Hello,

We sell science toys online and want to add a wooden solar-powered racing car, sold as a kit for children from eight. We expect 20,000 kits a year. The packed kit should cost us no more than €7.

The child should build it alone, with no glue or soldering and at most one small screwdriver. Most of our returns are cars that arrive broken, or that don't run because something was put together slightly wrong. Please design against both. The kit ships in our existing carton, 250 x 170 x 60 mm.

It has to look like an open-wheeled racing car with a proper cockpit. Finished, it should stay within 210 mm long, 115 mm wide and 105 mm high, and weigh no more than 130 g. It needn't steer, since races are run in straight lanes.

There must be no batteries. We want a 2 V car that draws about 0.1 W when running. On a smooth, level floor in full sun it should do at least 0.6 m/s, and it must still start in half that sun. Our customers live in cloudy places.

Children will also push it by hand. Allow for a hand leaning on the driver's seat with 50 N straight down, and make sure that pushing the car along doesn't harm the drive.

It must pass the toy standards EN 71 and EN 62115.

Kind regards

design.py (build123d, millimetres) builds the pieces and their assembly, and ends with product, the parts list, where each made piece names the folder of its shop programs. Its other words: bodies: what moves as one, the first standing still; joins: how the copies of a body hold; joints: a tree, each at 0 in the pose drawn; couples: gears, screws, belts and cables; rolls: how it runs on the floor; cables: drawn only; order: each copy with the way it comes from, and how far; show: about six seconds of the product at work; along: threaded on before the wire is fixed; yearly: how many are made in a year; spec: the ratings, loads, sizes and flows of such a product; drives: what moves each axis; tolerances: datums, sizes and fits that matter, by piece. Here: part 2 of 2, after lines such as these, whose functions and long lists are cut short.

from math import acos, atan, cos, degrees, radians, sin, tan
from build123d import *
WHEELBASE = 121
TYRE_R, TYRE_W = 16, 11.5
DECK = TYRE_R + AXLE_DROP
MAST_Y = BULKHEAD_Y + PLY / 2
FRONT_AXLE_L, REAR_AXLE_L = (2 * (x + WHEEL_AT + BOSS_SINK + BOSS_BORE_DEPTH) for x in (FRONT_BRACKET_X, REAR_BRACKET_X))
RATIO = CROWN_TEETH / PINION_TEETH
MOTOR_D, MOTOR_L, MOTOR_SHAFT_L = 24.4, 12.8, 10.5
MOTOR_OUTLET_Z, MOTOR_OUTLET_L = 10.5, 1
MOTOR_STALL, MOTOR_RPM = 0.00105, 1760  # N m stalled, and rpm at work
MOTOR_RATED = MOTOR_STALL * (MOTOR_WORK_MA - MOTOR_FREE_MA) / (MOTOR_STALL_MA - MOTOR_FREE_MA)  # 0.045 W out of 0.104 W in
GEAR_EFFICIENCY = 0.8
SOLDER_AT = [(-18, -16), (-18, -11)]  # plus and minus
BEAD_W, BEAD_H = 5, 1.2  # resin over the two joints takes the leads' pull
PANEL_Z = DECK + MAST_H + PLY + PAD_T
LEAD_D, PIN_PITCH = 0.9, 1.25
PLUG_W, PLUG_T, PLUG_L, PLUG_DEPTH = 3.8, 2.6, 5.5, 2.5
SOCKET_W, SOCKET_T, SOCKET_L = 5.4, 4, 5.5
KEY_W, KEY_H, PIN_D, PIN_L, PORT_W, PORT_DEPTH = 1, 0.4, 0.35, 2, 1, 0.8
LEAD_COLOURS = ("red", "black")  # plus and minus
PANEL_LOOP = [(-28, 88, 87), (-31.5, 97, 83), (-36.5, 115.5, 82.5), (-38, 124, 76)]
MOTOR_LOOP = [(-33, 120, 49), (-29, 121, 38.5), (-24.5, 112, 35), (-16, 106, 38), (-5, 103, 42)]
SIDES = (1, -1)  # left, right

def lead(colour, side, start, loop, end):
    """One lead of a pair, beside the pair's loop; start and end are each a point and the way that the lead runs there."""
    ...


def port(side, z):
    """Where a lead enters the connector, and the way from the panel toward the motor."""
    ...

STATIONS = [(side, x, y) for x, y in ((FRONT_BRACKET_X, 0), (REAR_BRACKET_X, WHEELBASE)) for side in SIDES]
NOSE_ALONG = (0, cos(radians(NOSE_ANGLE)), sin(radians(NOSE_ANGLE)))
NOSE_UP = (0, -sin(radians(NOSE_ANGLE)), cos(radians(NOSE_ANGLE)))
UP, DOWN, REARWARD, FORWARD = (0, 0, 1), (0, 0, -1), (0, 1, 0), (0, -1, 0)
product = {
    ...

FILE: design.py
    "joints": [
        {"name": "front axle", "type": "hinge", "on": "body", "moves": "front wheels", "at": [0, 0, TYRE_R], "axis": [1, 0, 0]},
        {"name": "rear axle", "type": "hinge", "on": "body", "moves": "rear wheels", "at": [0, WHEELBASE, TYRE_R], "axis": [1, 0, 0]},
        {"name": "motor shaft", "type": "hinge", "on": "body", "moves": "rotor", "at": [0, WHEELBASE, DECK], "axis": [0, 0, 1]},
    ],
    "couples": [{"follows": "motor shaft", "drive": "rear axle", "ratio": RATIO, "between": ["Pinion-1", "Crown gear-1"]}],
    "drives": [{"joint": "rear axle", "by": ["Motor-1", "Motor rotor-1"], "rated": MOTOR_RATED * RATIO * GEAR_EFFICIENCY,
                "peak": MOTOR_STALL * RATIO * GEAR_EFFICIENCY, "speed": MOTOR_RPM * 6 / RATIO, "brake": False}],
    "rolls": {"along": FORWARD, "wheels": [["front axle", "Tyre-1"], ["rear axle", "Tyre-3"]], "driven_by": "rear axle"},
    # Supply: one rail, the solar panel, 2 V and 200 mA in full sun. Its red and black leads end in the keyed plug.
    # Motor: 16 mA free, 52 mA at work and about 170 mA stalled, fed straight from the socket by its own two leads (30 AWG, good for 0.8 A).
    # There is no driver, brake, encoder, sensor or switch: shade or the pulled plug stops the car.
    "cables": [
        *(lead(colour, side, ((x, MAST_Y + y, PANEL_Z - BEAD_H), (-0.8, 0.3, -0.5)), PANEL_LOOP, port(side, SOCKET_L - PLUG_DEPTH + PLUG_L - PORT_DEPTH))
          for colour, side, (x, y) in zip(LEAD_COLOURS, SIDES, SOLDER_AT)),
        *(lead(colour, side, port(side, PORT_DEPTH), MOTOR_LOOP,
               ((-side * PIN_PITCH / 2, WHEELBASE - (MOTOR_D + MOTOR_OUTLET_L) / 2, DECK + MOTOR_OUTLET_Z), REARWARD))
          for colour, side in zip(LEAD_COLOURS, SIDES)),
    ],
    "order": [
        {"put": ["Chassis-1"]},
        {"put": ["Axle bracket-1", "Axle bracket-2"], "from": REARWARD, "travel": 20},
        {"put": ["Front axle-1"], "from": [1, 0, 0], "travel": FRONT_AXLE_L},
        # The rear axle stands on the bench while the crown gear is pushed down to its shoulder, and goes in with the gear cover and its two brackets
        {"group": "driven axle", "steps": [{"put": ["Rear axle-1"]}, {"put": ["Crown gear-1"], "from": [1, 0, 0], "travel": 60},
                                           {"put": ["Gear cover-1"], "from": [1, 0, 0], "travel": 60},
                                           *({"put": [f"Axle bracket-{k}"], "from": [side, 0, 0], "travel": 20} for k, side in zip((3, 4), SIDES))]},
        {"put": ["@driven axle"], "from": REARWARD, "travel": 30},
        # The collars are only started: each wheel pushes its collar along until the wheel bottoms, with the axle's far end on the bench
        *({"put": [f"Collar-{k}", f"Collar-{k + 2}"], "from": [side, 0, 0], "travel": 15} for k, side in zip((1, 2), SIDES)),
        *(step for k, (side, _, _) in enumerate(STATIONS, 1) for step in (
            {"group": f"road wheel {k}", "steps": [{"put": [f"Wheel-{k}"]}, {"put": [f"Tyre-{k}"], "from": [side, 0, 0], "travel": 15}]},
            {"put": [f"@road wheel {k}"], "from": [side, 0, 0], "travel": 15})),
        # The motor follows the wheels, so that no press goes through the teeth. The pinion is pressed flush with the shaft's end
        {"group": "drive motor", "steps": [{"put": ["Motor-1", "Motor rotor-1"]}, {"put": ["Pinion-1"], "from": DOWN, "travel": 8}]},
        {"put": ["@drive motor"], "from": UP, "travel": 20},
        {"put": ["Motor screw-1", "Motor screw-2"], "from": DOWN, "travel": 35},
        # The factory builds this far, tries the gears and packs the deck as it stands. The child goes on from here
        {"put": ["Bulkhead-1"], "from": UP, "travel": 20},
        {"put": ["Side rail-1", "Side rail-2"], "from": UP, "travel": 50},
        {"group": "seat", "steps": [{"put": ["Seat back-1"]}, {"put": ["Seat base-1"], "from": FORWARD, "travel": 5}]},
        {"put": ["@seat"], "from": UP, "travel": 45},
        {"put": ["Engine cover-1"], "from": UP, "travel": 35},
        {"put": ["Mast-1"], "from": UP, "travel": 35},
        {"group": "steering", "steps": [{"put": ["Dashboard-1"]}, {"put": ["Steering column-1"], "from": NOSE_ALONG, "travel": 5},
                                        {"put": ["Steering wheel-1"], "from": NOSE_ALONG, "travel": 5}]},
        {"put": ["@steering"], "from": NOSE_UP, "travel": 25},
        {"put": ["Nose-1"], "from": NOSE_UP, "travel": 15},
        {"put": ["Spoiler strut-1", "Spoiler strut-2"], "from": REARWARD, "travel": 15},
        {"put": ["Spoiler-1"], "from": UP, "travel": 10},
        {"put": ["Panel platform-1"], "from": UP, "travel": 5},
        {"put": ["Foam pad-1"], "from": UP, "travel": 5},
        {"put": ["Solar panel-1"], "from": UP, "travel": 5},
        # The socket comes on the motor's leads and the plug on the panel's, and they are pushed together last
        {"put": ["Socket-1", "Plug-1"], "from": [-1, 0, 0], "travel": 25},
    ],
    "show": [{"move": {"rear axle": 180}, "seconds": 1.5}, {"move": {"rear axle": 1080}, "seconds": 4.5, "steady": True}],
    "spec": {"size": [190, None, None], "grams": 100, "volts": 2, "watts": 0.1,
             "loads": [{"on": "Seat back-1", "newtons": 50, "way": DOWN}]},
}
